Hi, we're bidding for a tender from a group of city waste authorities who are putting sorting robots into their recycling halls. They need a brushless servo motor with a holding brake and resolver feedback, about 4,000 a year. The halls are dusty and get hosed down, so it has to be IP65 in air up to 40 °C, and without a fan, which would clog. Their own fitters must be able to change the worn shaft seal without opening the motor.

The rating is 1.1 kW: 1.9 N m at 5,500 rpm, with 6.5 N m peak. Their drive has a 325 V DC link and gives up to 17 A per phase in peaks, plus 24 V for the brake, 7 V at 10 kHz for a two-pole resolver, and a PTC thermistor input. With the power off it must hold 5 N m. Cogging has to stay under 2% of rated torque. The shaft end takes 270 N sideways at its middle and 90 N along it, either way. It's a 100 mm frame on an IEC FF115 mounting: pilot 95 j6, 3 mm high, and four M8 screws on a 115 mm circle, put in from the motor's side with 15 mm washers. The shaft end is plain, 16 k6 x 40 mm, with an M5 centre thread. Cables come on M23 plugs, one leaving to each side. Without those plugs we have 180 mm behind the mounting face, 90 mm above the shaft axis, 60 mm below it and 115 mm across. Keep it under 5 kg.

We build electric motors. Our coil winder works with a needle that needs a 2 mm clear lane, and assembly is by hand at benches.

---

**What the rating asks**

1.9 N m at 576 rad/s is 1,094 W, so torque and speed agree with the 1.1 kW. The 325 V link can make 325/√2 = 230 V between lines, which caps the turns. The drive's 17 A caps them from the other side.

The 270 N acts 23 mm ahead of the mounting face. With the bearings' middles 23 and 121.3 mm behind it, the front one carries 270 × (1 + 46/98.3) = 396 N and the rear one 126 N.

**A square body that lets the M8 screws past**

The mounting screws sit 57.5 mm from the axis, and their washers reach in to 50 mm. A round body would therefore end at 100 mm diameter. Round a 90 mm stator that leaves 5 mm of wall, with no room for screws through it. I use a 100 mm square with relieved corners instead. The washers pass in the reliefs, and the four lobed sides hold the tie screws.

The body has four parts: a 10 mm flange, a 75 mm stator housing, a 43 mm rear housing and a 34 mm cover. A one-piece cast body would need a deep bore, machined past its draft. An extruded middle has the same section along its whole length, and its screw ports come with it. Four M4 x 85 screws pull flange and housings together. Spigots of 95 mm centre the joints, and the dowels only set the angle.

**Twelve poles in a 90 mm stator**

The magnets are 3 mm thick and stand 0.8 mm from the iron, which gives 1.05 × 3/3.8 = 0.83 T in the gap. With 12 poles, half a pole's flux puts about 1.4 T into the 3.1 mm yoke behind the slots. Eight poles of the same coverage would put 2.1 T there and saturate it.

A distributed winding with a slot for each pole and phase needs 36 slots, which is one every 4.7 mm at the bore. That leaves too little for tooth, liner and needle. So there are 18 slots with a coil on every tooth, and the needle keeps its 2 mm lane.

Each coil has 35 turns of 0.75 mm wire, six in series per phase. I estimate 0.50 N m/A hot, 180 V between lines at full speed and load, and 15 A at peak torque. Forty-five turns would need 231 V, and 28 turns would need almost 19 A.

The 18 slots and 12 poles cog every 10°. The magnets therefore lie in two rings set 5° apart, so the main waves cancel.

**Keeping the magnets on and the stator tight**

At 5,500 rpm each 3.7 g magnet pulls outward with about 30 N. That puts some 12 MPa into the 0.3 mm glass band, which is light work for it. A running gap of 0.5 mm remains. Brass plates close both ends of the rotor and carry the balancing putty.

The laminations measure 90.15 mm in a 90 mm bore. Aluminium outgrows steel by about 0.001 mm per kelvin at this size, so the nominal fit lasts for 145 K of heating.

**Bearings, and a brake gap that must not wander**

The brake is a bought permanent-magnet unit of 6 N m with a 0.3 mm gap. Its steel body seats in the aluminium 100 mm behind the front bearing's front face, but only 11 mm ahead of the rear bearing's shoulder. Aluminium outgrows steel by 0.0000115 per kelvin, so if the front bearing located the shaft, 80 K of heating would move the gap by 0.092 mm. From the rear it is 0.010 mm. So the rear 6202 is clamped, and the front 6204 slides under a 160 N wave spring.

An outward pull of 90 N would just cancel a 90 N spring, and the rear bearing's play could then add to the brake gap. If the brake then failed to close, a robot's arm could drop. With the 13 N that the rotor and its front bearing weigh, the spring has 103 N to outdo. The weakest one, 15% under its rating, pushes with 136 N. Heat and tolerances can lengthen its room by 0.4 mm, which takes 28 N and leaves 108 N.

At full inward load, with the shaft end up and the strongest spring, 184 N, the rear bearing carries 287 N axially, an equivalent load of about 520 N. (7,650/520)³ million turns at 5,500 rpm is about 9,600 hours. The front one lasts far longer.

The shaft is 42CrMo4, hardened and ground at the seal. Bending reaches about 16 MPa at the front bearing. The core's press fit holds hundreds of newton metres.

**Keeping water out**

The 20 x 35 x 7 seal sits in a seat that opens to the front, so it comes out past the 16 mm shaft end with the motor closed. Each housing spigot has an O-ring squeezed by a fifth. The tie screws run outside these rings and end in blind holes. The cover has a flat gasket. Its screws lie inside that gasket, so each has its own O-ring.

**Leads past a spinning armature**

The stator's leads must pass the 70 mm armature. Two moulded channels carry them, one for the phases and one for the thermistors, with 1.5 mm of air to the armature. Each ends in a socket that passes through the rear housing's web. The receptacles' leads reach four keyed plugs under the cover, so final assembly needs no soldering. The earth lead has its own screw on a bare boss. No lead moves in use.

**How the parts are made at 4,000 a year**

- Flange, rear housing and cover are die-cast in A380 with drafted sides. Flange and rear housing are turned from both ends, the second time held in a bore from the first.
- The stator housing is 6063-T6 extrusion, sawn, bored and turned.
- Laminations and balance plates are stamped. End insulators, wedges and channels are moulded in PPS-GF40. Slot liners are die-cut and formed hot.
- The rotor core and shaft are turned, and the bearing retainer is laser-cut.
- Bearings, brake, frameless resolver, receptacles, magnets and seals are bought. The resolver shares the motor's bearings, so it needs no coupling.

**Order of assembly and service**

1. The stack is lined, wound and wedged, the hot housing is shrunk on, and the whole is potted.
2. The rear housing receives receptacles, bearing, retainer and brake.
3. Shims for the brake gap are picked, the rotor is balanced, and the front bearing goes on.
4. The rear end is pressed onto the shaft. The armature's stroke is checked while the front is open.
5. Stator and flange follow, then tie screws and seal.
6. The resolver is turned to zero and clamped, the plugs go in, and the cover closes.

The screws of retainer and brake are driven from the cover's side. With both sets out, the rear housing can later slide off the bearing without loading its balls.

**Check against the brief**

- 1.1 kW, 1.9 N m at 5,500 rpm: voltage and current fit. Copper loss is 3 × 4² × 1.05 Ω = 50 W hot. Air alone would need about 70 K of rise for that, before iron loss and the brake coil's 16 W, so the mounting must carry some heat. Ask the buyer what it bolts to, and add up all losses before release. To be tested at 40 °C.
- 6.5 N m peak within 17 A: 15 A by estimate, to be tested.
- 24 V brake supply, resolver and PTC inputs: met, with a 24 V coil, a two-pole 7 V 10 kHz resolver and a PTC triplet.
- Holding 5 N m: 6 N m by rating at the 0.3 mm gap, but heat weakens the magnet. The hot torque isn't shown; get it from the maker, or fit a stronger brake.
- Cogging under 2%: about 0.5% by estimate. The scatter of real magnets adds to it, so to be tested.
- 270 N and 90 N on the shaft: met for strength, 16 MPa, even tripled at a notch, against over 400 MPa in fatigue. The weakest wave spring outdoes an outward pull of 90 N plus the rotor's weight by only 5 N, with 0.4 mm as a guess: tolerance those lengths before release, or gauge and shim the spring. The brake's action under that pull is to be tested. The brief names no bearing life, so ask the buyer; the rear one's is about 9,600 hours at unbroken full load and speed.
- IP65: to be tested.
- No fan, and a seal changed from outside: met.
- FF115 mounting, shaft end and M23 threads: met, with pilot 95 j6 x 3, four M8 on 115 mm, end 16 k6 x 40 with M5, and one M23 to each side.
- Room: met, with 162.8 of 180 mm behind the face, 81.5 of 90 above the axis, about 50 of 60 below and 103 of 115 across.
- Mass under 5 kg: met, 4.2 kg by estimate.
- 2 mm needle lane: met as drawn, 2 mm between finished coils; a trial winding must confirm it.
- Assembly by hand: screws and plugs suit it, but a guide against the magnets' pull on the stator isn't in the model yet.

Weak spots:

- The loosest shrink fit, 0.103 mm, is used up after 100 K of heating, and I expect about 90 K. If the losses give more, narrow the laminations' tolerance.
- The tightest fit, in deep cold, may let the skin of the housing's reliefs yield slightly, once. That stress must be worked out.
- Peak torque exceeds the brake's 6 N m, so the drive must slow the shaft before the brake drops. The buyer must say whether it does, even in a power cut.
- M4 x 85 is longer than the standard's table, so the tie screws are a special order.
- The 160 N spring leaves the rear bearing about half the life that a 90 N one would, as the price of guarding the brake gap.

design.py (build123d, millimetres) builds the pieces and their assembly, and ends with product, the parts list, where each made piece names the folder of its shop programs. Its other words: bodies: what moves as one, the first standing still; joins: how the copies of a body hold; joints: a tree, each at 0 in the pose drawn; flexible: thin and springy; cables: drawn only; order: each copy with the way it comes from, and how far; show: about six seconds of the product at work; stands: false if it is held, hung or bolted down; mounted: what a wall, door or bench holds; hosted: borne by the machine named in part_of; part_of: the larger machine; in_place: wound, tied or threaded where it sits; carries: the load of its use; yearly: how many are made in a year; spec: the ratings, loads, sizes and flows of such a product; drives: what moves each axis; tools: tool points with their payload; tolerances: datums, sizes and fits that matter, by piece. Part 1 of 3:

FILE: design.py
"""Brushless servo motor, 100 mm frame, 1.1 kW at 5,500 rpm, with holding brake and resolver.

Round pieces are built along their own z, which points from the shaft end to the cover; y is up.
A size that ends in _AT is a distance behind the mounting face. Turned outlines are (diameter, z[, corner radius]).
"""

import math

from build123d import *


# Body
FRAME = 100
LAND = 65  # width of a side between the corner reliefs
RELIEF_R = 8.5  # a relief leaves 8 round each mounting hole, for an ISO 4762 M8 screw on an ISO 7092 washer
EDGE_R = 1.5
GROOVE_PITCH, GROOVE_R, GROOVE_DEPTH = 14, 1.5, 0.7
GROOVES = [k * GROOVE_PITCH for k in (-1.5, -0.5, 0.5, 1.5)]
COVER_GROOVES = [k * GROOVE_PITCH for k in range(-2, 3)]
FLANGE_T, HOUSING_L, REAR_L, COVER_H = 10, 75, 43, 34
GASKET_T, GASKET_GAP = 1, 0.8  # sheet of 70 Shore A, within 0.1 in thickness
GASKET_W, GASKET_EYE_D = 3, 7  # a narrow band, so that the screws draw the cover down onto its pilot
REAR_AT = FLANGE_T + HOUSING_L
COVER_AT = REAR_AT + REAR_L + GASKET_GAP
STOCK = 0.5  # on cast faces that are machined
PARTING_STOCK = 0.8  # on the face that carries the gate
NOSE_R = 0.4  # inside corners of turned faces

# The stator housing's two joints: spigot, socket, O-ring and dowel
SOCKET_D, SOCKET_L = 95, 5.3
SPIGOT_D, SPIGOT_L = SOCKET_D, 5  # H7/js6: the spigots centre both bearings in the stator
CORD, CORD_GROOVE_W, CORD_GROOVE_DEPTH = 1.5, 2.15, 1.2
SPIGOT_GROOVE_D, SPIGOT_GROOVE_Z = SOCKET_D - 2 * CORD_GROOVE_DEPTH, 1.5
DOWEL_D, DOWEL_L, DOWEL_PLAY = 3, 8, 0.1
DOWEL_TIGHT_D, DOWEL_DRILL, DOWEL_SEAT_L, DOWEL_SOCKET_L = DOWEL_D - 0.02, 2.85, 5, 4.5
DOWEL_XY, COVER_DOWEL_XY = (-23, 45.5), (29, 45.5)
JOINT_DOWEL_HOLE = DOWEL_D + 0.2  # beside a spigot, a dowel only clocks the joint

# Mounting face: pilot 95 j6 and bolt circle of IEC 60072 flange FF115, with ISO 273 holes for M8 screws
PILOT_D, PILOT_H = 95, 3
BOLT_CIRCLE, BOLT_HOLE = 115, 9
FLANGE_CORNER_R = 8
FLANGE_DRAFT = 1.5  # the sides lean for the die
DISH_D, LEDGE_D, LEDGE_AT, DISH_AT = 83, 80, -0.5, 1.8
BOSS_D, BOSS_AT = 43, 1.2
SEAL_OD, SEAL_W, SEAL_AT = 35, 7, 5  # the recess round the shaft is the H8 seat of a DIN 3760 seal, which is changed from the front
TIE_XY, TIE_HOLE, TIE_POCKET, TIE_SEAT_AT = (28.5, 45), 4.5, 8.6, 6
TIE_L, TIE_PORT = 85, 4.8  # the extruded ports are ISO 273 coarse

# Front bearing, its wave spring, and the seal's shoulder
SEAL_LIP_D, SEAL_LIP_AT, SEAL_LIP_T = 30, SEAL_AT + SEAL_W, 1.3
SHIM_T, SPRING_SEAT_AT = 0.5, SEAL_LIP_AT + SEAL_LIP_T
WAVE_OD, WAVE_ID, WAVE_T, WAVE_H, WAVE_AT = 46.6, 39.2, 0.7, 2.2, SPRING_SEAT_AT + SHIM_T
FRONT_BORE, FRONT_OD, FRONT_W = 20, 47, 14  # ball bearing 6204
FRONT_BEARING_AT = WAVE_AT + WAVE_H
FRONT_HUB_D, FRONT_HUB_END_AT, FLANGE_WEB_AT = 54, FRONT_BEARING_AT + FRONT_W, 5
SEAL_BOSS_D, HUB_CORING_AT = 39.5, 7  # a groove round the seal's boss thins the hub's root
RIBS, RIB_T, RIB_TOP_AT, RIB_REACH = 8, 2.4, 22, 33.5
CORING_XY, CORING_D, CORING_L = (-28.8, 43.4), 6, 7  # pockets under the stator housing thin the flange's corners

# Stator
SLOTS, SHEETS, SHEET_T = 18, 90, 0.35
STACK_AT, STACK_L = 35, SHEETS * SHEET_T
STATOR_OD, STATOR_BORE = 90, 54
SHRINK_FIT = 0.15  # the aluminium still grips the stack when the motor is hot
TOOTH_W, SLOT_BOTTOM, SLOT_CORNER_R, SLOT_MOUTH = 4.5, 41.8, 0.8, 2.4
TIP_END, TIP_ROOT, TIP_ROOT_R = 27.9, 28.7, 0.6  # the first two are distances from the axis
HALF_PITCH = 180 / SLOTS
LINER_T, LINER_CUFF = 0.25, 2
COIL_FROM, COIL_TO, COIL_CORNER_R = 29.8, 41, 1
NEEDLE_LANE = 2  # stays free between two coils; beside it, 35 turns of 0.75 wire (0.815 over the enamel) lie in layers of 13, 13, 8 and 1
WEDGE_FROM, WEDGE_W, WEDGE_T, WEDGE_STEM_T, WEDGE_TO, WEDGE_OVERHANG = 28.85, 4.8, 0.8, 1.5, 41.3, 4
INSULATOR_OD, INSULATOR_T, INSULATOR_PLAY = 87.4, 2.8, 0.05
LIP_T, LIP_H, FENCE_D, FENCE_T, FENCE_H = 1.6, 5, 84.4, 1.3, 6.5
POTTING_FRONT, POTTING_REAR, POTTING_BORE, POTTING_MOUTH = 7.5, 10, STATOR_BORE + 0.3, 56
HOUSING_FRONT_BORE, HOUSING_REAR_BORE, STATOR_SEAT_END_AT = 88, 90.4, 72
THERMISTOR_D, THERMISTOR_L, TAIL_R = 3.2, 5, 40  # beads and phase leads stand on the coils' rear ends, at this radius
VENT_AT, VENT_Y = 68.5, 45.5
VENT_DEPTH, PLUG_L = LAND / 2, 4

# Two channels take the stator's leads past the brake, and carry their sockets through the rear housing's web
CHANNEL_ANGLES = (0, 180)  # phases, thermistors
CHANNEL_AT, CHANNEL_L, CHANNEL_R, CHANNEL_TOP_R = STACK_AT + STACK_L + FENCE_H, 40, 36.5, 44
CHANNEL_FLOOR_T, CHANNEL_WALL, CHANNEL_FOOT_W, CHANNEL_FOOT_L, CHANNEL_NECK_L, CHANNEL_DRAFT = 1.2, 1.6, 32, 13, 11, 1

# Crimp connectors under the cover: poles, pitch, thickness, and the lengths of socket, plug's nose and plug's grip
STATOR_PLUG, BRAKE_PLUG, RESOLVER_PLUG = (3, 3.5, 5, 20, 7, 7), (2, 3.5, 5, 8, 6.5, 7), (6, 1.5, 3.6, 6, 4, 3)
SOCKET_WALL, LATCH_W, LATCH_T, BARB_H, BARB_Z, WIRE_SEAT_L = 0.7, 3, 0.7, 0.5, 2, 1.5
EAR_Z, EAR_L, EAR_H = 16, 2, 3  # a stator socket's ears lie in notches of its channel
SOCKET_MOUTH_AT, STATOR_SOCKET_R, BRAKE_SOCKET_R = 124, 40.3, 31.7
STEM_D, STEM_L = 3.5, 5  # the brake coil's tails come up through the stem of their socket, which is potted in with them
RESOLVER_MOUTH_AT, RESOLVER_SOCKET_R, RESOLVER_SOCKET_ANGLE = 145.6, 20.5, 140

# Rotor
POLES, MAGNET_T, MAGNET_ARC, MAGNET_L = 12, 3, 22, 15.6
MAGNET_STEP = 5  # two rings of magnets, half a cog apart: this cancels the cogging's odd waves, and the arc its second
AIR_GAP, BAND_T, GLUE_GAP = 0.5, 0.3, 0.03
ROTOR_OD = STATOR_BORE - 2 * AIR_GAP
MAGNET_OD = ROTOR_OD - 2 * BAND_T
CORE_OD, CORE_BORE, CORE_FIT = MAGNET_OD - 2 * (MAGNET_T + GLUE_GAP), 24, 0.04
CORE_CHAMFER = 0.5
PLATE_T, BALANCE_CIRCLE, BALANCE_HOLE = 3.04, 39, 4

# Brake
BRAKE_OD, BRAKE_BORE, BRAKE_BODY_L, BRAKE_SEAT_AT = 70, 35, 23, 116
BRAKE_GAP, ARMATURE_T, BRAKE_CIRCLE, BRAKE_RECESS_L = 0.3, 4, 63, 4.8
BRAKE_DOWEL_XY = (0, -BRAKE_CIRCLE / 2)
HUB_BORE, HUB_L, HUB_AT, HUB_SHIM_T = 20, 18, 83, 1
KEY_W, KEY_L, KEYWAY_DEPTH, HUB_KEYWAY_DEPTH = 6, HUB_L - 2 * HUB_SHIM_T, 3.5, 2.8  # DIN 6885 A; it ends short of the shims, whichever pair is picked
CLIP_T, CLIP_GROOVE_D, CLIP_GROOVE_W = 1.2, 19, 1.3  # DIN 471

# Rear bearing and resolver
REAR_BORE, REAR_OD, REAR_W = 15, 35, 11  # ball bearing 6202
RETAINER_OD, RETAINER_ID, RETAINER_T, RETAINER_CIRCLE = 56, 30, 3.04, 50
RETAINER_BOSS_D, RETAINER_BOSS_H = 7.5, 2.5  # its screws go in from the cover's side, so that the housing slides off the bearing
TAB_WASHER_OD, TAB_WASHER_T, TABS, TAB_W, TAB_SLOT_W, TAB_SLOT_Y = 28, 1, 11, 4, 4.2, 5.8  # DIN 5406 MB2
NUT_OD, NUT_H = 25, 5  # DIN 981 KM2
BEARING_PROUD = 0.2  # so that the retainer bears on the outer ring, and not on the housing
REAR_BEARING_AT = BRAKE_SEAT_AT - BEARING_PROUD
NUT_AT = REAR_BEARING_AT + REAR_W + TAB_WASHER_T
RESOLVER_OD, RESOLVER_BORE, RESOLVER_L, RESOLVER_AT = 36.83, 9.52, 16, 135  # size 15
RESOLVER_RIM, RESOLVER_GROOVE_W, RESOLVER_GROOVE_D = 2.36, 1.98, 34.29
CLAMP_D, CLAMP_T, CLAMP_FLAT, CLAMP_CIRCLE, END_WASHER_T = 9.2, 1.52, 3.4, 44, 1.6
HEEL_D, HEEL_H = 48.6, 0.3  # each clamp bridges from this heel on the hub to the resolver's rim
M3_HOLE, M4_HOLE = 3.4, 4.5

# Shaft: end 16 k6 x 40 to DIN 748, centre thread DIN 332 DS M5
END_D, END_L, END_CHAMFER = 16, 40, 1
SHOULDER_AT = -PILOT_H
TIP_AT = SHOULDER_AT - END_L
CENTRE_SINK, CENTRE_GUARD, TAIL_SINK = 8.1, 8.8, 6.7
TRACK_D, TRACK_END_AT = FRONT_BORE - 0.1, 14  # the seal's track lies within the 20 h11 of DIN 3760, and the front bearing passes over it without touching it
K5 = H6 = 0.01  # the mean oversize of a bearing's seat on the shaft, and in its housing
RUN_OUT = 0.025  # of the bearings' and the stator's seats, to their spigots
COLLAR_D, NECK_D, TAIL_D, THREAD_RELIEF_D, THREAD_RELIEF_W = 28, 23.5, 9.5, 13.5, 1.5
TAIL_END_AT = RESOLVER_AT + RESOLVER_L - 0.5
HUB_SEAT_D = HUB_BORE - 0.02

# Rear housing, from its front face
REAR_DRAFT = 0.75  # the sides lean for the die
TOP_Y = 49.5  # the top is milled flat for the connectors' seals
BRAKE_ROOM_D, WEB_FRONT, WEB_BACK, REAR_ROOM_D = 92.5, 29.5, 34.5, 88.5
REAR_HUB_D, BEARING_LIP_D, BEARING_LIP_T, NUT_ROOM_D, HUB_BOSS_D = 42, 30, 2, 33.5, 7.5
REAR_HUB_END = RESOLVER_AT + RESOLVER_RIM - REAR_AT
WINDOW_R = 39.8
WINDOWS = [  # radius, angle, length, width, corner radius
    *[(WINDOW_R, a, 15, 7, 2.5) for a in (62, 118)],  # the receptacles' leads, with their plugs
    *[(WINDOW_R + 0.1, a, 13, 6.8, 1.2) for a in CHANNEL_ANGLES],  # the stator's sockets
    (BRAKE_SOCKET_R + 1, 90, 9.5, 8, 1.2),  # the brake's socket
]
WINDOW_DRAFT = 4
EARTH_XY, EARTH_BOSS_D, EARTH_BOSS_H = (31.5, 11.5), 9.5, 10  # its top is milled, and masked for painting
SCALLOP_XY, SCALLOP_D, SCALLOP_FLOOR, SCALLOP_DRAFT = (21.5, 41.3), 10.5, 6.8, 1.5  # they hollow the body's eight lobes
LUG_T, LUG_BARREL, LUG_END, LOCK_WASHER_T, CONTACT_WASHER_T = 0.75, 3.3, 11, 0.9, 0.5  # the earth terminal
CORED_LEAD_D, CORED_LEAD_L = 3.1, 7  # cored ahead of the M4 drill, and in the lobes without a screw

# Cover
DOME_R, COVER_DRAFT, COVER_GROOVE_FROM = 165, 1, 4
COVER_INSET = REAR_L * math.tan(math.radians(REAR_DRAFT))
COVER_WALL, COVER_PILOT_D, COVER_PILOT_L, COVER_SCALLOP_L = 3, 92.5, 3, 23.5
COVER_SCREW_CIRCLE, COVER_SCREW_SEAT, COVER_POCKET, COVER_BOSS_D, REAR_BOSS_D = 85, 8.6, 6.2, 10.5, 7.5
SCREW_RING_BORE, SCREW_CORD, SCREW_RING_SEAT_D, SCREW_RING_SEAT_L = 4, 1, 5.8, 0.8  # the screws lie inside the gasket, so each has an O-ring, which sticks in its seat

# Angled M23 x 1 receptacles: base 25.4 square, holes 19.8 apart
CONNECTOR_AT, CONNECTOR_X = 106.5, 18.5
BASE_W, BASE_T, BASE_HOLES = 25.4, 3, 19.8
COLUMN_W, COLUMN_D, COLUMN_H, BARREL_Z = 20, 22.8, 31.5, 20
M23, MOUTH_D, MOUTH_X, INSERT_D, INSERT_FROM, INSERT_TO = 23, 20.2, 33, 17, 14, 23
LEAD_HOLE, ELBOW_BORE, ELBOW_R, BASE_RING_D = 15.5, 13.5, 11, 19.5
BUSH_BORE, BUSH_OD, BUSH_L = 14, 16, 7
PIN_FROM, PIN_TO, SIGNAL_PIN_D, POWER_PIN_D = 13, 30, 1, 2
THREAD_FROM = 22.5  # both have 10.5 of thread for the plug's nut, and a mouth that is open down to the insert
SIGNAL_BARREL = [(20.5, 0), (20.5, 12), (23.5, 12.5), (24, 13), (24, 15), (22.5, 15.5), (22.5, 16.5), (23.5, 17), (23.5, 20.5), (22, 21), (22, THREAD_FROM)]
POWER_BARREL = [(20.5, 0), (20.5, 11.5), (22.5, 12), (22.5, 14), (21.5, 14.5), (21.5, 15.5), (23.5, 16), (23.5, 21), (22, 21.5), (22, THREAD_FROM)]

# Warning film and rating plate
LABEL_L, LABEL_W, LABEL_R, LABEL_T = 50, 28, 1, 0.15

# Tapped holes: thread, tapping drill, depth of the tap's tip, depth of drill
# The full thread, which ends 2.5 pitches short of the tip, is deeper than the longest screw reaches.
CENTRE_TAP, TAIL_TAP = (5, 4.2, 14.5, 17), (4, 3.3, 10.5, 12)
COVER_TAP, CLAMP_TAP = (3, 2.5, 7.8, 8.7), (3, 2.5, 8.4, 9.3)
CONNECTOR_TAP = (2.5, 2.05, 6.7, 7.5)
EARTH_TAP = (4, 3.3, 10.2, 11.3)
VENT_TAP = (4, 3.3, 6, VENT_DEPTH)
TIE_TAP = (4, 3.3, 8.6, 9.7)  # it ends close to a connector's screw: a flat drill, and a tap with a lead of 1.5 pitches (DIN 2197 E)


def polar(radius, angle):
    return radius * math.cos(math.radians(angle)), radius * math.sin(math.radians(angle))


def ring_of(circle, count, first=0):
    return [polar(circle / 2, first + k * 360 / count) for k in range(count)]


def quarters(x, y):
    """A place near the top side, and its like on the three other sides."""
    return [(x, y), (-y, x), (-x, -y), (y, -x)]


def slope(length, angle):
    return length * math.tan(math.radians(angle))


TIE_PLACES = quarters(*TIE_XY)
COVER_SCREW_PLACES = ring_of(COVER_SCREW_CIRCLE, 4, 45)
CORING_PLACES = quarters(*CORING_XY)
CORED_LEAD_PLACES = TIE_PLACES + quarters(*TIE_XY[::-1])
SCALLOP_PLACES = quarters(*SCALLOP_XY) + quarters(*SCALLOP_XY[::-1])
BOLT_PLACES = ring_of(BOLT_CIRCLE, 4, 45)
BRAKE_PLACES = ring_of(BRAKE_CIRCLE, 4, 45)
HUB_ANGLES = (90, 210, 330)
HUB_PLACES = [polar(CLAMP_CIRCLE / 2, a) for a in HUB_ANGLES]
RETAINER_PLACES = ring_of(RETAINER_CIRCLE, 3)
CONNECTOR_SCREW_PLACES = [(side * CONNECTOR_X + dx * BASE_HOLES / 2, CONNECTOR_AT + dz * BASE_HOLES / 2) for side in (-1, 1) for dx in (-1, 1) for dz in (-1, 1)]
SLOT_ANGLES = [(2 * k + 1) * HALF_PITCH for k in range(SLOTS)]
TOOTH_ANGLES = [a - 3 * HALF_PITCH for a in SLOT_ANGLES]  # coils U1, V1, W1, U2, ...
SIGNAL_PINS = ring_of(12, 9, 350) + ring_of(5, 3)  # sideways and up from the barrel's axis
POWER_PINS = ring_of(10, 6, 0)


def outline_on(plane, corners):
    """A sketch through corners (u, v[, radius])."""
    with BuildSketch() as sketch:
        Polygon(*[c[:2] for c in corners], align=None)
        for u, v, radius in [c for c in corners if len(c) == 3]:
            fillet(sketch.vertices().sort_by_distance((u, v, 0))[0], radius)
    return plane * sketch.sketch


def half_section(*corners):
    return outline_on(Plane.XZ, [(d / 2, *rest) for d, *rest in corners])


def drilled(d, depth, point=118):
    """A blind hole down from z = 0, with the drill's point."""
    with BuildPart() as hole:
        revolve(half_section((0, 0), (d, 0), (d, -depth), (0, -depth - slope(d / 2, 90 - point / 2))), Axis.Z)
    return hole.part


def tapped(thread, drill, thread_depth, drill_depth, point=118):
    with BuildPart() as hole:
        add(drilled(drill, drill_depth, point))
        Cylinder(thread / 2, thread_depth, align=(Align.CENTER, Align.CENTER, Align.MAX))
    return hole.part


def core_pin(d, length, draft):
    """A taper that stands on z = 0 with its wide end."""
    with BuildPart() as pin:
        Cone(d / 2, d / 2 - slope(length, draft), length, align=(Align.CENTER, Align.CENTER, Align.MIN))
    return pin.part


def on_face(z, places, facing=1):
    """Places on an end face that looks along +z or -z."""
    return [Location((x, y, z), (0 if facing > 0 else 180, 0, 0)) for x, y in places]


def body_outline(z, inset=0.0, top=0.0):
    """The square section with its four corner reliefs."""
    side = FRAME - 2 * inset
    notch = 2 * (FRAME - LAND + inset)
    with BuildSketch(Plane.XY.offset(z)) as outline:
        with Locations((0, top / 2)):
            Rectangle(side, side + top)
        with GridLocations(2 * FRAME - LAND, 2 * FRAME - LAND, 2, 2):
            RectangleRounded(notch, notch, RELIEF_R + inset, mode=Mode.SUBTRACT)
        fillet([v for v in outline.vertices() if max(abs(v.X), abs(v.Y)) > side / 2 - 0.01], EDGE_R)
    return outline.sketch


def grooves(rows, start, length, inset=0.0, draft=0.0, sides=(0, 90, 180, 270)):
    """Round grooves along the sides, which lean in with the draft."""
    away = FRAME / 2 - inset - slope(start, draft) + GROOVE_R - GROOVE_DEPTH
    return [Rot(0, 0, side) * Solid.make_cylinder(GROOVE_R, length, Plane((away, row, start), z_dir=(-slope(1, draft), 0, 1))) for side in sides for row in rows]


def spigot_cut(face, way):
    """The turned outline of a spigot that stands on a face, from its tip to the corners of the body."""
    tip = face + way * SPIGOT_L
    return [(HOUSING_FRONT_BORE - 2, tip), (SPIGOT_D - 1, tip), (SPIGOT_D, tip - way * 0.5), (SPIGOT_D, face, NOSE_R), (1.24 * FRAME, face)]


def spigot_groove(face, way):
    near, far = face + way * SPIGOT_GROOVE_Z, face + way * (SPIGOT_GROOVE_Z + CORD_GROOVE_W)
    return [(FRAME, near), (SPIGOT_GROOVE_D, near), (SPIGOT_GROOVE_D, far), (FRAME, far)]


def socket_cut(face, way):
    """The turned outline of a socket that goes into a face, with the O-ring's lead-in."""
    floor = face + way * SOCKET_L
    return [(SOCKET_D + 0.8, face), (SOCKET_D, face + way * 0.8), (SOCKET_D, floor, NOSE_R), (SOCKET_D - 4, floor)]


def waste(cut, z):
    """What a turned outline takes off: all between it and the plane at z."""
    return half_section((cut[0][0], z), *cut, (cut[-1][0], z))


# Front flange, from the mounting face
FLANGE_PILOT_CUT = [(DISH_D - 2, -PILOT_H), (PILOT_D - 1, -PILOT_H), (PILOT_D, 0.5 - PILOT_H), (PILOT_D, 0, NOSE_R), (1.4 * FRAME, 0)]
FLANGE_DISH_CUT = [(DISH_D + 0.8, -PILOT_H), (DISH_D, 0.4 - PILOT_H), (DISH_D, LEDGE_AT, NOSE_R), (LEDGE_D - 2, LEDGE_AT)]
FLANGE_BOSS_CUT = [(BOSS_D + 2, BOSS_AT), (SEAL_OD + 0.5, BOSS_AT), (SEAL_OD, BOSS_AT + 0.8), (SEAL_OD, SEAL_LIP_AT, NOSE_R), (SEAL_LIP_D - 2, SEAL_LIP_AT)]
FLANGE_SOCKET_CUT = [(1.4 * FRAME, FLANGE_T), *socket_cut(FLANGE_T, -1)]
FLANGE_HUB_CUT = [
    (FRONT_HUB_D + 1, FRONT_HUB_END_AT), (FRONT_OD + 1, FRONT_HUB_END_AT), (FRONT_OD + H6, FRONT_HUB_END_AT - 0.5), (FRONT_OD + H6, SPRING_SEAT_AT, 0.2),
    (SEAL_LIP_D, SPRING_SEAT_AT), (SEAL_LIP_D, SEAL_LIP_AT - 1),
]


def cast_front_flange():
    back, front, hub_end = FLANGE_T + PARTING_STOCK, -PILOT_H - STOCK, FRONT_HUB_END_AT + STOCK
    dip, seat_at = FLANGE_T - SOCKET_L - 0.4, SPRING_SEAT_AT + STOCK
    with BuildPart() as casting:
        with BuildSketch(Plane(origin=(0, 0, back), z_dir=(0, 0, -1))):
            RectangleRounded(FRAME, FRAME, FLANGE_CORNER_R)
        extrude(amount=back + STOCK, taper=FLANGE_DRAFT)
        revolve(half_section((0, 0), (PILOT_D + 3, 0), (PILOT_D + 3, -STOCK), (PILOT_D + 1.3, -STOCK, 0.6), (PILOT_D + 1, front), (0, front)), Axis.Z)
        revolve(half_section(  # the dish
            (0, front), (DISH_D - 0.8, front), (DISH_D - 1.2, LEDGE_AT - STOCK), (LEDGE_D - 0.1, LEDGE_AT - STOCK), (LEDGE_D - 1, DISH_AT, 2),
            (BOSS_D + 1, DISH_AT), (BOSS_D - 1, BOSS_AT - STOCK), (0, BOSS_AT - STOCK)), Axis.Z, mode=Mode.SUBTRACT)
        revolve(half_section(  # the web's back, which dips to clear the housing's spigot
            (0, back), (SOCKET_D - 0.8, back), (SOCKET_D - 1.6, dip, 1), (HOUSING_FRONT_BORE - 2, dip), (HOUSING_FRONT_BORE - 5, FLANGE_WEB_AT), (0, FLANGE_WEB_AT)), Axis.Z, mode=Mode.SUBTRACT)
        revolve(half_section(  # the bearing hub
            (0, DISH_AT + 1), (FRONT_HUB_D + 8, DISH_AT + 1), (FRONT_HUB_D + 8, FLANGE_WEB_AT), (FRONT_HUB_D + 0.8, FLANGE_WEB_AT, 2), (FRONT_HUB_D - 0.6, hub_end), (0, hub_end)), Axis.Z)
        with BuildPart(mode=Mode.PRIVATE) as rib:
            with BuildSketch(Plane.XY.offset(DISH_AT + 1)):
                with Locations(((RIB_REACH + FRONT_OD / 2) / 2, 0)):
                    SlotOverall(RIB_REACH - FRONT_OD / 2, RIB_T + 0.6)
            extrude(amount=RIB_TOP_AT - DISH_AT - 1, taper=2)
            split(bisect_by=Plane((RIB_REACH, 0, FLANGE_WEB_AT + 2), z_dir=(-1.5, 0, -1)))
        with PolarLocations(0, RIBS):
            add(rib.part)
        fillet(casting.edges(Select.NEW), 0.8)
        revolve(half_section(
            (0, hub_end), (FRONT_OD - 0.5, hub_end), (FRONT_OD - 2.2, HUB_CORING_AT, 0.9), (SEAL_BOSS_D + 0.8, HUB_CORING_AT, 0.9), (SEAL_BOSS_D, seat_at),
            (SEAL_LIP_D - 0.7, seat_at), (SEAL_LIP_D - 1.1, SEAL_LIP_AT - STOCK), (SEAL_OD - 1.6, SEAL_LIP_AT - STOCK, 1), (SEAL_OD - 0.5, 0), (0, 0)), Axis.Z, mode=Mode.SUBTRACT)
        with Locations(*on_face(back, CORING_PLACES, -1)):
            add(core_pin(CORING_D, CORING_L, 3), mode=Mode.SUBTRACT)
        with Locations(*on_face(-STOCK, BOLT_PLACES)):
            add(core_pin(BOLT_HOLE - 0.4, back + STOCK, 2.5), mode=Mode.SUBTRACT)
        with BuildPart(mode=Mode.PRIVATE) as pocket:  # for a tie screw's head, open to the side
            with BuildSketch(Plane.XY.offset(-STOCK)):
                with Locations((TIE_XY[0], TIE_XY[1] + TIE_POCKET / 2)):
                    SlotCenterToCenter(TIE_POCKET, TIE_POCKET + 0.7, rotation=90)
            extrude(amount=TIE_SEAT_AT + STOCK, taper=3)
        with PolarLocations(0, 4):
            add(pocket.part, mode=Mode.SUBTRACT)
    return casting.part


def make_front_flange():
    with BuildPart() as flange:
        add(cast_front_flange())
        for cut in (FLANGE_PILOT_CUT, FLANGE_DISH_CUT, FLANGE_BOSS_CUT):
            revolve(waste(cut, -2 * PILOT_H), Axis.Z, mode=Mode.SUBTRACT)
        for cut in (FLANGE_SOCKET_CUT, [*FLANGE_HUB_CUT, (0, 0)]):
            revolve(waste(cut, STACK_AT), Axis.Z, mode=Mode.SUBTRACT)
        with Locations(*on_face(FLANGE_T, BOLT_PLACES)):
            Hole(BOLT_HOLE / 2, FLANGE_T)
        with Locations(*on_face(FLANGE_T, TIE_PLACES)):
            Hole(TIE_HOLE / 2, FLANGE_T)
        with Locations(*on_face(FLANGE_T, [DOWEL_XY])):
            add(drilled(JOINT_DOWEL_HOLE, DOWEL_SOCKET_L), mode=Mode.SUBTRACT)
    return flange.part


# Stator housing, from the face that meets the flange
HOUSING_SHOULDER = STACK_AT - FLANGE_T
HOUSING_BORE_CUT = [
    (HOUSING_REAR_BORE + 0.8, HOUSING_L + SPIGOT_L), (HOUSING_REAR_BORE, HOUSING_L + SPIGOT_L - 0.4), (HOUSING_REAR_BORE, STATOR_SEAT_END_AT - FLANGE_T + 1),
    (STATOR_OD, STATOR_SEAT_END_AT - FLANGE_T), (STATOR_OD, HOUSING_SHOULDER), (HOUSING_FRONT_BORE, HOUSING_SHOULDER), (HOUSING_FRONT_BORE, -SPIGOT_L - 1),
]
EXTRUDED_BORE = HOUSING_FRONT_BORE - 1.5


def housing_profile(z=0):
    """The extruded section, with the ports for the tie screws."""
    with BuildSketch() as profile:
        add(body_outline(0))
        with Locations(*[p for row in GROOVES for p in quarters(row, FRAME / 2 + GROOVE_R - GROOVE_DEPTH)]):
            Circle(GROOVE_R, mode=Mode.SUBTRACT)
        Circle(EXTRUDED_BORE / 2, mode=Mode.SUBTRACT)
        with Locations(*TIE_PLACES):
            Circle(TIE_PORT / 2, mode=Mode.SUBTRACT)
    return Plane.XY.offset(z) * profile.sketch


def make_stator_housing():
    with BuildPart() as housing:
        extrude(housing_profile(-SPIGOT_L), amount=HOUSING_L + 2 * SPIGOT_L)
        for face, way in ((0, -1), (HOUSING_L, 1)):
            revolve(waste(spigot_cut(face, way), face + 2 * way * SPIGOT_L), Axis.Z, mode=Mode.SUBTRACT)
            revolve(half_section(*spigot_groove(face, way)), Axis.Z, mode=Mode.SUBTRACT)
            with Locations(*on_face(face, [DOWEL_XY], way)):
                add(drilled(DOWEL_TIGHT_D, DOWEL_SEAT_L), mode=Mode.SUBTRACT)
        revolve(waste([*HOUSING_BORE_CUT, (0, -SPIGOT_L - 1)], HOUSING_L + 2 * SPIGOT_L), Axis.Z, mode=Mode.SUBTRACT)
        with Locations(Location((-LAND / 2, VENT_Y, VENT_AT - FLANGE_T), (0, -90, 0))):
            add(tapped(*VENT_TAP), mode=Mode.SUBTRACT)
    return housing.part


# Rear housing, from its front face
BRAKE_SEAT, BEARING_SHOULDER, RESOLVER_SEAT = BRAKE_SEAT_AT - REAR_AT, REAR_BEARING_AT + REAR_W - REAR_AT, RESOLVER_AT - REAR_AT
CLAMP_FLOOR = REAR_HUB_END - HEEL_H
REAR_SOCKET_CUT = [(1.24 * FRAME, 0), *socket_cut(0, 1)]
REAR_PILOT_CUT = [  # its end takes the cover screws' pull, and sets the gasket's squeeze
    (COVER_SCREW_CIRCLE - REAR_BOSS_D - 3, REAR_L + COVER_PILOT_L), (COVER_PILOT_D - 1.1, REAR_L + COVER_PILOT_L), (COVER_PILOT_D - 0.1, REAR_L + COVER_PILOT_L - 0.5),
    (COVER_PILOT_D - 0.1, REAR_L, NOSE_R), (1.24 * FRAME, REAR_L),
]
REAR_BEARING_CUT = [
    (BRAKE_OD + 0.65, WEB_FRONT - STOCK), (BRAKE_OD + 0.65, WEB_FRONT), (BRAKE_OD + 0.05, WEB_FRONT + 0.3), (BRAKE_OD + 0.05, BRAKE_SEAT, NOSE_R), (REAR_OD + 1, BRAKE_SEAT),
    (REAR_OD + H6, BRAKE_SEAT + 0.5), (REAR_OD + H6, BEARING_SHOULDER, NOSE_R), (BEARING_LIP_D, BEARING_SHOULDER), (BEARING_LIP_D, BEARING_SHOULDER + BEARING_LIP_T + 1),
]
REAR_RESOLVER_CUT = [
    (CLAMP_CIRCLE + HUB_BOSS_D + 2, REAR_HUB_END), (HEEL_D, REAR_HUB_END), (HEEL_D - 1.2, CLAMP_FLOOR),
    (RESOLVER_OD + 0.63, CLAMP_FLOOR), (RESOLVER_OD + 0.03, CLAMP_FLOOR - 0.3), (RESOLVER_OD + 0.03, RESOLVER_SEAT, 0.2), (NUT_ROOM_D - 1, RESOLVER_SEAT),
]
LEAD_HOLE_DEPTH = 15
SCALLOP_TOP = REAR_L + COVER_PILOT_L + 1


def scallop(length, d=SCALLOP_D):
    with BuildPart() as pin:
        add(core_pin(d, length, SCALLOP_DRAFT))
        fillet(pin.faces().sort_by(Axis.Z)[-1].edges(), 1.5)
    return pin.part


def boss(d, height):
    """It stands on z = 0, with draft and a rounded root; d is at the root."""
    with BuildPart() as stud:
        revolve(half_section((0, -1), (d + 2.4, -1), (d + 2.4, -0.1), (d, -0.1, 1), (d - 2 * slope(height, 2), height), (0, height)), Axis.Z)
    return stud.part


def cast_rear_housing():
    front, back, hub_end, lip = -PARTING_STOCK, REAR_L + STOCK, REAR_HUB_END + STOCK, BEARING_SHOULDER
    tip = REAR_L + COVER_PILOT_L + STOCK
    with BuildPart() as casting:
        extrude(body_outline(front, slope(front, REAR_DRAFT), STOCK), amount=back - front, taper=REAR_DRAFT)
        add(grooves(GROOVES, -2, REAR_L + 4, draft=REAR_DRAFT, sides=(0, 180, 270)), mode=Mode.SUBTRACT)
        revolve(half_section((0, REAR_L), (COVER_PILOT_D + 3, REAR_L), (COVER_PILOT_D + 3, back), (COVER_PILOT_D + 1.2, back, 0.6), (COVER_PILOT_D + 0.8, tip), (0, tip)), Axis.Z)
        with BuildPart(mode=Mode.PRIVATE) as brake_room:
            revolve(half_section(
                (0, front), (SOCKET_D - 0.8, front), (SOCKET_D - 1.4, SOCKET_L - STOCK), (BRAKE_ROOM_D, SOCKET_L - STOCK), (BRAKE_ROOM_D - 1.8, WEB_FRONT, 1.5),
                (BRAKE_OD - 0.8, WEB_FRONT), (BRAKE_OD - 1.2, BRAKE_SEAT - STOCK), (REAR_OD - 0.6, BRAKE_SEAT - STOCK), (REAR_OD - 1.6, lip - STOCK, 1),
                (BEARING_LIP_D - 0.8, lip - STOCK), (BEARING_LIP_D - 1.2, lip + BEARING_LIP_T), (0, lip + BEARING_LIP_T)), Axis.Z)
            with BuildSketch(Plane((0, 0, WEB_FRONT + 0.5), x_dir=(1, 0, 0), z_dir=(0, 0, -1))):  # ribs under the connectors' inner screws
                with Locations(*[(side * (CONNECTOR_X - BASE_HOLES / 2), 3.2 - TOP_Y) for side in (-1, 1)]):
                    SlotCenterToCenter(6, 7.5, rotation=90)
            extrude(amount=WEB_FRONT - SOCKET_L - 1.5, taper=2, mode=Mode.SUBTRACT)
            fillet(brake_room.edges(Select.NEW), 0.8)
        add(brake_room.part, mode=Mode.SUBTRACT)
        revolve(half_section((REAR_HUB_D + 0.8, tip), (REAR_ROOM_D, tip), (REAR_ROOM_D - 1, WEB_BACK, 1.5), (REAR_HUB_D + 1.4, WEB_BACK, 1.5)), Axis.Z, mode=Mode.SUBTRACT)
        revolve(half_section((0, tip), (REAR_HUB_D + 0.8, tip), (REAR_HUB_D + 0.6, hub_end), (0, hub_end)), Axis.Z)
        with Locations(*on_face(WEB_BACK - 1, HUB_PLACES)):
            add(core_pin(HUB_BOSS_D + 1, hub_end - WEB_BACK + 1, 1.5))
        with Locations(*on_face(WEB_BACK - 1, COVER_SCREW_PLACES)):
            add(core_pin(REAR_BOSS_D + 0.7, tip - WEB_BACK + 1, 1.5))
        with Locations(*on_face(WEB_BACK, RETAINER_PLACES)):
            add(boss(RETAINER_BOSS_D, RETAINER_BOSS_H))
        with Locations(*on_face(WEB_BACK, [EARTH_XY])):
            add(boss(EARTH_BOSS_D, EARTH_BOSS_H + STOCK))
        revolve(half_section(
            (0, hub_end), (RESOLVER_OD - 0.7, hub_end), (RESOLVER_OD - 1, RESOLVER_SEAT + STOCK), (NUT_ROOM_D + 0.4, RESOLVER_SEAT + STOCK),
            (NUT_ROOM_D - 0.4, lip + BEARING_LIP_T, 1), (0, lip + BEARING_LIP_T)), Axis.Z, mode=Mode.SUBTRACT)
        with BuildSketch(Plane.XY.offset(WEB_BACK)) as windows:
            for radius, angle, length, width, corner in WINDOWS:
                with Locations(Location(polar(radius, angle), angle + 90)):
                    RectangleRounded(length, width, corner)
        for reach in (WEB_FRONT - WEB_BACK - 0.1, 1.5):  # each half of the die forms its side
            extrude(Plane.XY.offset(WEB_BACK) * windows.sketch_local, amount=reach, taper=-WINDOW_DRAFT, mode=Mode.SUBTRACT)
        with Locations(*on_face(SCALLOP_TOP, SCALLOP_PLACES, -1)):
            add(scallop(SCALLOP_TOP - SCALLOP_FLOOR), mode=Mode.SUBTRACT)
        with Locations(*on_face(front, CORED_LEAD_PLACES), *on_face(WEB_BACK + EARTH_BOSS_H + STOCK, [EARTH_XY], -1)):
            add(core_pin(CORED_LEAD_D, CORED_LEAD_L, 2.5), mode=Mode.SUBTRACT)
    return casting.part


def make_rear_housing():
    with BuildPart() as housing:
        add(cast_rear_housing())
        for cut in (REAR_SOCKET_CUT, [*REAR_BEARING_CUT, (0, REAR_BEARING_CUT[-1][1])]):
            revolve(waste(cut, -2), Axis.Z, mode=Mode.SUBTRACT)
        for cut in (REAR_PILOT_CUT, REAR_RESOLVER_CUT):
            revolve(waste(cut, REAR_HUB_END + 2), Axis.Z, mode=Mode.SUBTRACT)
        split(bisect_by=Plane.XZ.offset(-TOP_Y))
        with Locations(*on_face(WEB_BACK + EARTH_BOSS_H + STOCK, [EARTH_XY])):
            Hole(EARTH_BOSS_D / 2, STOCK)
        with Locations(*on_face(0, TIE_PLACES, -1)):
            add(tapped(*TIE_TAP, point=180), mode=Mode.SUBTRACT)
        for face, places, tap in ((REAR_L + COVER_PILOT_L, COVER_SCREW_PLACES, COVER_TAP), (REAR_HUB_END, HUB_PLACES, CLAMP_TAP), (WEB_BACK + EARTH_BOSS_H, [EARTH_XY], EARTH_TAP)):
            with Locations(*on_face(face, places)):
                add(tapped(*tap), mode=Mode.SUBTRACT)
        with Locations(*on_face(WEB_BACK + RETAINER_BOSS_H, RETAINER_PLACES)):
            Hole(M3_HOLE / 2, WEB_BACK + RETAINER_BOSS_H - WEB_FRONT)
        with Locations(*on_face(WEB_BACK, [BRAKE_DOWEL_XY])):
            Hole(DOWEL_TIGHT_D / 2, WEB_BACK - WEB_FRONT)
        with Locations(*on_face(WEB_BACK, BRAKE_PLACES)):
            Hole(M4_HOLE / 2, WEB_BACK - WEB_FRONT)
        with Locations(*on_face(0, [DOWEL_XY], -1)):
            add(drilled(JOINT_DOWEL_HOLE, DOWEL_SOCKET_L), mode=Mode.SUBTRACT)
        with Locations(*on_face(REAR_L, [COVER_DOWEL_XY])):
            add(drilled(DOWEL_TIGHT_D, DOWEL_SEAT_L), mode=Mode.SUBTRACT)
        with Locations(*[Location((side * CONNECTOR_X, TOP_Y, CONNECTOR_AT - REAR_AT), (-90, 0, 0)) for side in (-1, 1)]):
            add(drilled(LEAD_HOLE, LEAD_HOLE_DEPTH), mode=Mode.SUBTRACT)
        with Locations(*[Location((x, TOP_Y, at - REAR_AT), (-90, 0, 0)) for x, at in CONNECTOR_SCREW_PLACES]):
            add(tapped(*CONNECTOR_TAP), mode=Mode.SUBTRACT)
    return housing.part


# Rear cover and its gasket, from the cover's front face
COVER_SOCKET_L = COVER_PILOT_L - GASKET_GAP
COVER_SOCKET_CUT = [
    (1.24 * FRAME, 0), (COVER_PILOT_D + 0.6, 0), (COVER_PILOT_D, 0.3), (COVER_PILOT_D, COVER_SOCKET_L, NOSE_R), (COVER_SCREW_CIRCLE - COVER_BOSS_D - 2, COVER_SOCKET_L),
]


def dome(radius):
    with BuildPart() as ball:
        with Locations((0, 0, COVER_H - DOME_R)):
            Sphere(radius, rotation=(0, 90, 0))
    return ball.part


def cast_rear_cover():
    front, boss_l = -PARTING_STOCK, COVER_H - COVER_SOCKET_L + STOCK
    with BuildPart() as casting:
        extrude(body_outline(front, COVER_INSET + slope(front, COVER_DRAFT)), amount=COVER_H + 2, taper=COVER_DRAFT)
        add(dome(DOME_R), mode=Mode.INTERSECT)
        fillet(casting.faces().filter_by(GeomType.SPHERE)[0].outer_wire().edges(), 0.8)
        add(grooves(GROOVES, -2, COVER_H + 2, COVER_INSET, COVER_DRAFT), mode=Mode.SUBTRACT)
        add(grooves(COVER_GROOVES, COVER_GROOVE_FROM, COVER_H, COVER_INSET - 0.5, 2 * COVER_DRAFT), mode=Mode.SUBTRACT)
        with BuildPart(mode=Mode.PRIVATE) as room:
            with Locations((0, 0, front)):
                add(core_pin(COVER_PILOT_D - 0.7, COVER_H, 1.7))
            add(dome(DOME_R - COVER_WALL), mode=Mode.INTERSECT)
            fillet(room.faces().filter_by(GeomType.SPHERE)[0].outer_wire().edges(), 1.5)
            with Locations(*on_face(front, SCALLOP_PLACES)):
                add(scallop(COVER_SCALLOP_L))
            with Locations(*on_face(COVER_H, COVER_SCREW_PLACES, -1)):  # bosses for the screws
                add(core_pin(COVER_BOSS_D + 2 * slope(boss_l, 1.8), boss_l, 1.8), mode=Mode.SUBTRACT)
        add(room.part, mode=Mode.SUBTRACT)
        with Locations(*on_face(front, COVER_SCREW_PLACES)):
            add(core_pin(M3_HOLE + 2 * slope(COVER_SCREW_SEAT - front, 3), COVER_SCREW_SEAT - front, 3), mode=Mode.SUBTRACT)
        with Locations(*on_face(COVER_H, COVER_SCREW_PLACES, -1)):
            add(core_pin(COVER_POCKET + 2 * slope(COVER_H - COVER_SCREW_SEAT, 2.2), COVER_H - COVER_SCREW_SEAT, 2.2), mode=Mode.SUBTRACT)
    return casting.part


def make_rear_cover():
    with BuildPart() as cover:
        add(cast_rear_cover())
        revolve(waste(COVER_SOCKET_CUT, -2), Axis.Z, mode=Mode.SUBTRACT)
        with Locations(*on_face(COVER_SOCKET_L, COVER_SCREW_PLACES, -1)):
            Hole(SCREW_RING_SEAT_D / 2, SCREW_RING_SEAT_L)
        with Locations(*on_face(0, [COVER_DOWEL_XY], -1)):
            add(drilled(DOWEL_D + DOWEL_PLAY, DOWEL_SOCKET_L), mode=Mode.SUBTRACT)
    return cover.part


def cover_gasket_outline():
    with BuildSketch() as outline:
        add(body_outline(0, COVER_INSET + 0.05))
        with BuildSketch(mode=Mode.SUBTRACT):
            add(body_outline(0, COVER_INSET + GASKET_W))
            with Locations(COVER_DOWEL_XY):
                Circle(GASKET_EYE_D / 2, mode=Mode.SUBTRACT)
        with Locations(*[p for row in GROOVES for p in quarters(row, FRAME / 2 - COVER_INSET + GROOVE_R - GROOVE_DEPTH)]):
            Circle(GROOVE_R, mode=Mode.SUBTRACT)
        Circle(COVER_PILOT_D / 2 + NOSE_R, mode=Mode.SUBTRACT)
        with Locations(COVER_DOWEL_XY):
            Circle((DOWEL_D + DOWEL_PLAY) / 2, mode=Mode.SUBTRACT)
    return outline.sketch


def make_cover_gasket():
    with BuildPart() as gasket:
        extrude(cover_gasket_outline(), amount=GASKET_T)
    return gasket.part


# Shaft, from the mounting face
def seat(d, start, shoulder, lead_in=0.5):
    """A seat from its lead-in chamfer to its shoulder, with a DIN 509 undercut for the grinding wheel."""
    way = math.copysign(1, shoulder - start)
    return [(d - 2 * lead_in, start), (d, start + way * lead_in), (d, shoulder - way * 2), (d - 0.5, shoulder - way * 1.1), (d - 0.5, shoulder, NOSE_R)]


COLLAR_FROM, COLLAR_TO = FRONT_BEARING_AT + FRONT_W, STACK_AT - PLATE_T
CORE_SEAT_END_AT = STACK_AT + STACK_L + PLATE_T + 1
KEY_AT, HUB_SHOULDER_AT, CLIP_AT = HUB_AT + HUB_L / 2, HUB_AT - HUB_SHIM_T, HUB_AT + HUB_L + HUB_SHIM_T
THREAD_RELIEF_AT = NUT_AT - TAB_WASHER_T - THREAD_RELIEF_W - 0.1  # it lies inside the bearing, so that the tab washer sits on the thread's crests
SHAFT_FRONT = [
    *seat(END_D + K5, TIP_AT, SHOULDER_AT, END_CHAMFER), *seat(TRACK_D, SHOULDER_AT, TRACK_END_AT)[:2], (TRACK_D, TRACK_END_AT),
    (FRONT_BORE + K5, TRACK_END_AT + 1), *seat(FRONT_BORE + K5, TRACK_END_AT, COLLAR_FROM)[2:], (COLLAR_D - 0.6, COLLAR_FROM), (COLLAR_D, COLLAR_FROM + 0.3),
]
SHAFT_REAR = [
    *seat(TAIL_D, TAIL_END_AT, RESOLVER_AT), (REAR_BORE - 1.4, RESOLVER_AT), (REAR_BORE, RESOLVER_AT - 0.7), (REAR_BORE, THREAD_RELIEF_AT + 1),
    *seat(REAR_BORE + K5, THREAD_RELIEF_AT + 1, REAR_BEARING_AT)[1:], *seat(HUB_SEAT_D, REAR_BEARING_AT, HUB_SHOULDER_AT),
    (NECK_D - 0.6, HUB_SHOULDER_AT), (NECK_D, HUB_SHOULDER_AT - 0.3), (NECK_D, CORE_SEAT_END_AT + 1), (CORE_BORE + CORE_FIT, CORE_SEAT_END_AT),
    *seat(CORE_BORE + CORE_FIT, CORE_SEAT_END_AT, COLLAR_TO)[2:], (COLLAR_D - 0.6, COLLAR_TO), (COLLAR_D, COLLAR_TO - 0.3),
]
SHAFT_SLOTS = [  # side, floor, middle, length, width; the two lie opposite, for balance
    (1, HUB_BORE / 2 - KEYWAY_DEPTH, KEY_AT, KEY_L, KEY_W),
    (-1, TAB_SLOT_Y, (NUT_AT - TAB_WASHER_T + RESOLVER_AT) / 2, RESOLVER_AT - NUT_AT + TAB_WASHER_T + TAB_SLOT_W, TAB_SLOT_W),
]
SHAFT_GROOVES = [(CLIP_GROOVE_D, CLIP_AT + CLIP_T - CLIP_GROOVE_W, CLIP_GROOVE_W), (THREAD_RELIEF_D, THREAD_RELIEF_AT, THREAD_RELIEF_W)]


def make_shaft():
    with BuildPart() as shaft:
        revolve(half_section((0, TIP_AT), *SHAFT_FRONT, *SHAFT_REAR[::-1], (0, TAIL_END_AT)), Axis.Z)
        for d, at, width in SHAFT_GROOVES:
            revolve(half_section((d, at), (COLLAR_D, at), (COLLAR_D, at + width), (d, at + width)), Axis.Z, mode=Mode.SUBTRACT)
        for at, facing, sink, tap in ((TIP_AT, -1, CENTRE_SINK, CENTRE_TAP), (TAIL_END_AT, 1, TAIL_SINK, TAIL_TAP)):
            with Locations(*on_face(at, [(0, 0)], facing)):
                add(tapped(*tap), mode=Mode.SUBTRACT)
                Cone(0, sink / 2, slope(sink / 2, 60), align=(Align.CENTER, Align.CENTER, Align.MAX), mode=Mode.SUBTRACT)
        with Locations(*on_face(TIP_AT, [(0, 0)], -1)):  # the countersink that guards the centre
            Cone(0, CENTRE_GUARD / 2, slope(CENTRE_GUARD / 2, 30), align=(Align.CENTER, Align.CENTER, Align.MAX), mode=Mode.SUBTRACT)
        for side, floor, middle, length, width in SHAFT_SLOTS:
            with BuildSketch(Plane((0, side * floor, middle), x_dir=(0, 0, 1), z_dir=(0, side, 0))):
                SlotOverall(length, width)
            extrude(amount=KEY_W, mode=Mode.SUBTRACT)
    return shaft.part


# Stator
def beside_tooth(along, off):
    """The point that lies along a tooth and off its middle, seen from the slot on the x axis."""
    (x, y), (dx, dy) = polar(along, HALF_PITCH), polar(off, HALF_PITCH - 90)
    return x + dx, y + dy


SLOT_HALF_W = slope(SLOT_BOTTOM, HALF_PITCH) - TOOTH_W / 2 / math.cos(math.radians(HALF_PITCH))
SLOT_ROOT = beside_tooth(TIP_ROOT, TOOTH_W / 2)

SLOT_SIDE = [(STATOR_BORE / 2 - 1, SLOT_MOUTH / 2), (TIP_END, SLOT_MOUTH / 2), (*SLOT_ROOT, TIP_ROOT_R), (SLOT_BOTTOM, SLOT_HALF_W, SLOT_CORNER_R)]
SLOT_CORNERS = SLOT_SIDE + [(x, -y, *radius) for x, y, *radius in SLOT_SIDE[::-1]]
LINER_L, WEDGE_L = STACK_L + 2 * LINER_CUFF, STACK_L + 2 * WEDGE_OVERHANG
LINER_FOLDS = [  # angle, outside radius, and the length that follows: the leg along the tooth, and the lip under its tip
    (90 + HALF_PITCH, SLOT_CORNER_R, math.dist(SLOT_ROOT, (SLOT_BOTTOM, SLOT_HALF_W))),
    (math.degrees(math.atan2(SLOT_ROOT[1] - SLOT_MOUTH / 2, SLOT_ROOT[0] - TIP_END)) - HALF_PITCH, TIP_ROOT_R, math.dist(SLOT_ROOT, SLOT_SIDE[1]) - 0.15),
]


def lamination_outline():
    with BuildSketch() as outline:
        Circle((STATOR_OD + SHRINK_FIT) / 2)
        Circle(STATOR_BORE / 2, mode=Mode.SUBTRACT)
        with PolarLocations(0, SLOTS, HALF_PITCH):
            add(outline_on(Plane.XY, SLOT_CORNERS), mode=Mode.SUBTRACT)
    return outline.sketch


def make_lamination():
    with BuildPart() as lamination:
        extrude(lamination_outline(), amount=SHEET_T)
    return lamination.part


def make_slot_liner():
    """A U whose back lies on z = 0 and whose lips fold in under the teeth's tips; it runs along y."""
    corner, heading, outside, inside = Vector(SLOT_HALF_W, 0), 0, [], []
    for angle, radius, length in LINER_FOLDS:
        mitre = corner + Vector(polar(LINER_T / math.cos(math.radians(angle / 2)), heading + angle / 2 + 90))
        outside.append((corner.X, corner.Y, radius))
        inside.append((mitre.X, mitre.Y, radius - LINER_T))
        heading += angle
        corner += Vector(polar(length, heading))
    edge = corner + Vector(polar(LINER_T, heading + 90))
    side = [*outside, (corner.X, corner.Y), (edge.X, edge.Y), *inside[::-1]]
    with BuildPart() as liner:
        extrude(outline_on(Plane.XZ, side + [(-x, *rest) for x, *rest in side[::-1]]), amount=LINER_L / 2, both=True)
    return liner.part


def make_slot_wedge():
    """A T that is pushed in after winding: its head shuts the slot over the liner's lips, and its stem parts the two phases. It runs along y."""
    with BuildPart() as wedge:
        with BuildSketch():
            Rectangle(WEDGE_W, WEDGE_L)
        extrude(amount=WEDGE_T)
        with BuildSketch(Plane.XY.offset(WEDGE_T)):
            Rectangle(WEDGE_STEM_T, WEDGE_L)
        extrude(amount=WEDGE_TO - WEDGE_FROM - WEDGE_T, taper=1)
    return wedge.part


def make_end_insulator():
    """Covers the stack's end face; the lips and the fence keep the turns on the teeth, well inside the liner."""
    lip_d, inner_d, outer_d = 2 * COIL_FROM - 0.1, 2 * (COIL_FROM - LIP_T), FENCE_D + 2 * FENCE_T
    side = [beside_tooth(STATOR_BORE / 2, TOOTH_W / 2 - INSULATOR_PLAY), (SLOT_BOTTOM + INSULATOR_PLAY, SLOT_HALF_W + INSULATOR_PLAY, SLOT_CORNER_R)]
    with BuildPart() as insulator:
        revolve(half_section(
            (inner_d, 0), (INSULATOR_OD, 0), (INSULATOR_OD - 0.1, INSULATOR_T), (outer_d, INSULATOR_T), (outer_d - 0.15, FENCE_H), (FENCE_D + 0.15, FENCE_H),
            (FENCE_D, INSULATOR_T), (lip_d, INSULATOR_T), (lip_d - 0.1, LIP_H), (inner_d + 0.2, LIP_H)), Axis.Z)
        with BuildSketch():
            with PolarLocations(0, SLOTS, HALF_PITCH):
                add(outline_on(Plane.XY, side + [(x, -y, *radius) for x, y, *radius in side[::-1]]))
        extrude(amount=LIP_H + 0.5, taper=-0.7, mode=Mode.SUBTRACT)
        with BuildPart(mode=Mode.PRIVATE) as edges:  # the two edges of a tooth that the wire is drawn over are rounded
            with BuildSketch(Plane.YZ.offset(COIL_TO)):
                with Locations((0, INSULATOR_T)):
                    Rectangle(TOOTH_W, COIL_CORNER_R, align=(Align.CENTER, Align.MAX))
                    RectangleRounded(TOOTH_W - 2 * INSULATOR_PLAY, INSULATOR_T, COIL_CORNER_R, align=(Align.CENTER, Align.MAX), mode=Mode.SUBTRACT)
            extrude(amount=-COIL_TO / 2)
            Cylinder(lip_d / 2, 2 * LIP_H, mode=Mode.SUBTRACT)
        with PolarLocations(0, SLOTS):
            add(edges.part, mode=Mode.SUBTRACT)
    return insulator.part


def coil_build(along):
    """How deep the turns may lie on a tooth, which grows as the slot widens."""
    return slope(along, HALF_PITCH) - NEEDLE_LANE / 2 / math.cos(math.radians(HALF_PITCH)) - TOOTH_W / 2 - LINER_T


def make_coil():
    """35 turns, needle-wound round a tooth that points along x."""
    wide, long, build = TOOTH_W + 2 * LINER_T, STACK_L + 2 * INSULATOR_T, coil_build(COIL_TO)
    outer_end = Plane((COIL_TO, 0, 0), x_dir=(0, 1, 0), z_dir=(-1, 0, 0))
    with BuildPart() as coil:
        with BuildSketch(outer_end):
            RectangleRounded(wide + 2 * build, long + 2 * build, COIL_CORNER_R + build)
        extrude(amount=COIL_TO - COIL_FROM, taper=HALF_PITCH)
        with BuildSketch(outer_end):
            RectangleRounded(wide, long, COIL_CORNER_R)
        extrude(amount=COIL_TO - COIL_FROM, mode=Mode.SUBTRACT)
    return coil.part


def make_thermistor():
    with BuildPart() as bead:
        Cylinder(THERMISTOR_D / 2, THERMISTOR_L, align=(Align.CENTER, Align.CENTER, Align.MIN))
        fillet(bead.edges().filter_by(GeomType.CIRCLE), 0.3)
    return bead.part


def plug_width(connector):
    poles, pitch = connector[:2]
    return poles * pitch + 1.2


def make_lead_channel():
    """It lies beside the z axis, open toward +x. Its foot is potted in; its floor shields the leads from the brake's armature."""
    base = Plane.YZ.offset(CHANNEL_R - 5)
    neck, pad_x = plug_width(STATOR_PLUG), STATOR_SOCKET_R - STATOR_PLUG[2] / 2

    def plan_view(wall, past):
        side = [(CHANNEL_FOOT_W / 2 + wall, -past), (CHANNEL_FOOT_W / 2 + wall, CHANNEL_FOOT_L), (neck / 2 + wall, CHANNEL_L - CHANNEL_NECK_L), (neck / 2 + wall, CHANNEL_L + past)]
        return outline_on(base, side + [(-y, z) for y, z in side[::-1]])

    def ring(inner, outer):
        return half_section((2 * inner, -2), (2 * outer, -2), (2 * outer, CHANNEL_L + 2), (2 * inner, CHANNEL_L + 2))

    with BuildPart() as channel:
        extrude(plan_view(CHANNEL_WALL, 0), amount=14, taper=CHANNEL_DRAFT)
        revolve(ring(CHANNEL_R, CHANNEL_TOP_R), Axis.Z, mode=Mode.INTERSECT)
        with BuildPart(mode=Mode.PRIVATE) as room:
            extrude(plan_view(0, 1), amount=14, taper=-CHANNEL_DRAFT)
            revolve(ring(0, CHANNEL_R + CHANNEL_FLOOR_T), Axis.Z, mode=Mode.SUBTRACT)
            with BuildSketch(Plane.YZ.offset(pad_x)):  # the flat that the socket lies on
                with Locations((0, CHANNEL_L - CHANNEL_NECK_L + 1)):
                    Rectangle(2 * neck, 2 * CHANNEL_NECK_L, align=(Align.CENTER, Align.MIN))
            extrude(amount=-2, mode=Mode.SUBTRACT)
        add(room.part, mode=Mode.SUBTRACT)
        with BuildSketch(Plane.YZ.offset(STATOR_SOCKET_R - EAR_H / 2 - 0.1)):
            with Locations((0, SOCKET_MOUTH_AT - EAR_Z - CHANNEL_AT)):
                Rectangle(2 * neck, EAR_L + 0.1)
        extrude(amount=6, taper=-CHANNEL_DRAFT, mode=Mode.SUBTRACT)
    return channel.part


# Places in the stator, from the stack's front face
LINER_PLACES = [Rot(0, 0, a) * Location(Plane((SLOT_BOTTOM, 0, STACK_L / 2), x_dir=(0, 1, 0), z_dir=(-1, 0, 0))) for a in SLOT_ANGLES]
WEDGE_PLACES = [Rot(0, 0, a) * Location(Plane((WEDGE_FROM, 0, STACK_L / 2), x_dir=(0, 1, 0), z_dir=(1, 0, 0))) for a in SLOT_ANGLES]
COIL_PLACES = [Location((0, 0, STACK_L / 2), (0, 0, a)) for a in TOOTH_ANGLES]
INSULATOR_PLACES = [Rot(180, 0, 0), Pos(0, 0, STACK_L)]
CHANNEL_PLACES = [Location((0, 0, CHANNEL_AT - STACK_AT), (0, 0, a)) for a in CHANNEL_ANGLES]
THERMISTOR_ANGLES = [a + CHANNEL_ANGLES[1] for a in TOOTH_ANGLES[:3]]  # on a coil of each phase
THERMISTOR_Z = STACK_L + INSULATOR_T + coil_build(COIL_TO)
THERMISTOR_PLACES = [Pos(*polar(TAIL_R, a), THERMISTOR_Z) for a in THERMISTOR_ANGLES]
PHASE_RADII, TAIL_ANGLE = (31, 33, 35), 2.5  # the links between the coils lie at the front, away from thermistors and brake
COIL_STARTS = [(PHASE_RADII[k % 3], a - TAIL_ANGLE) if k > 2 else (TAIL_R, a) for k, a in enumerate(TOOTH_ANGLES)]
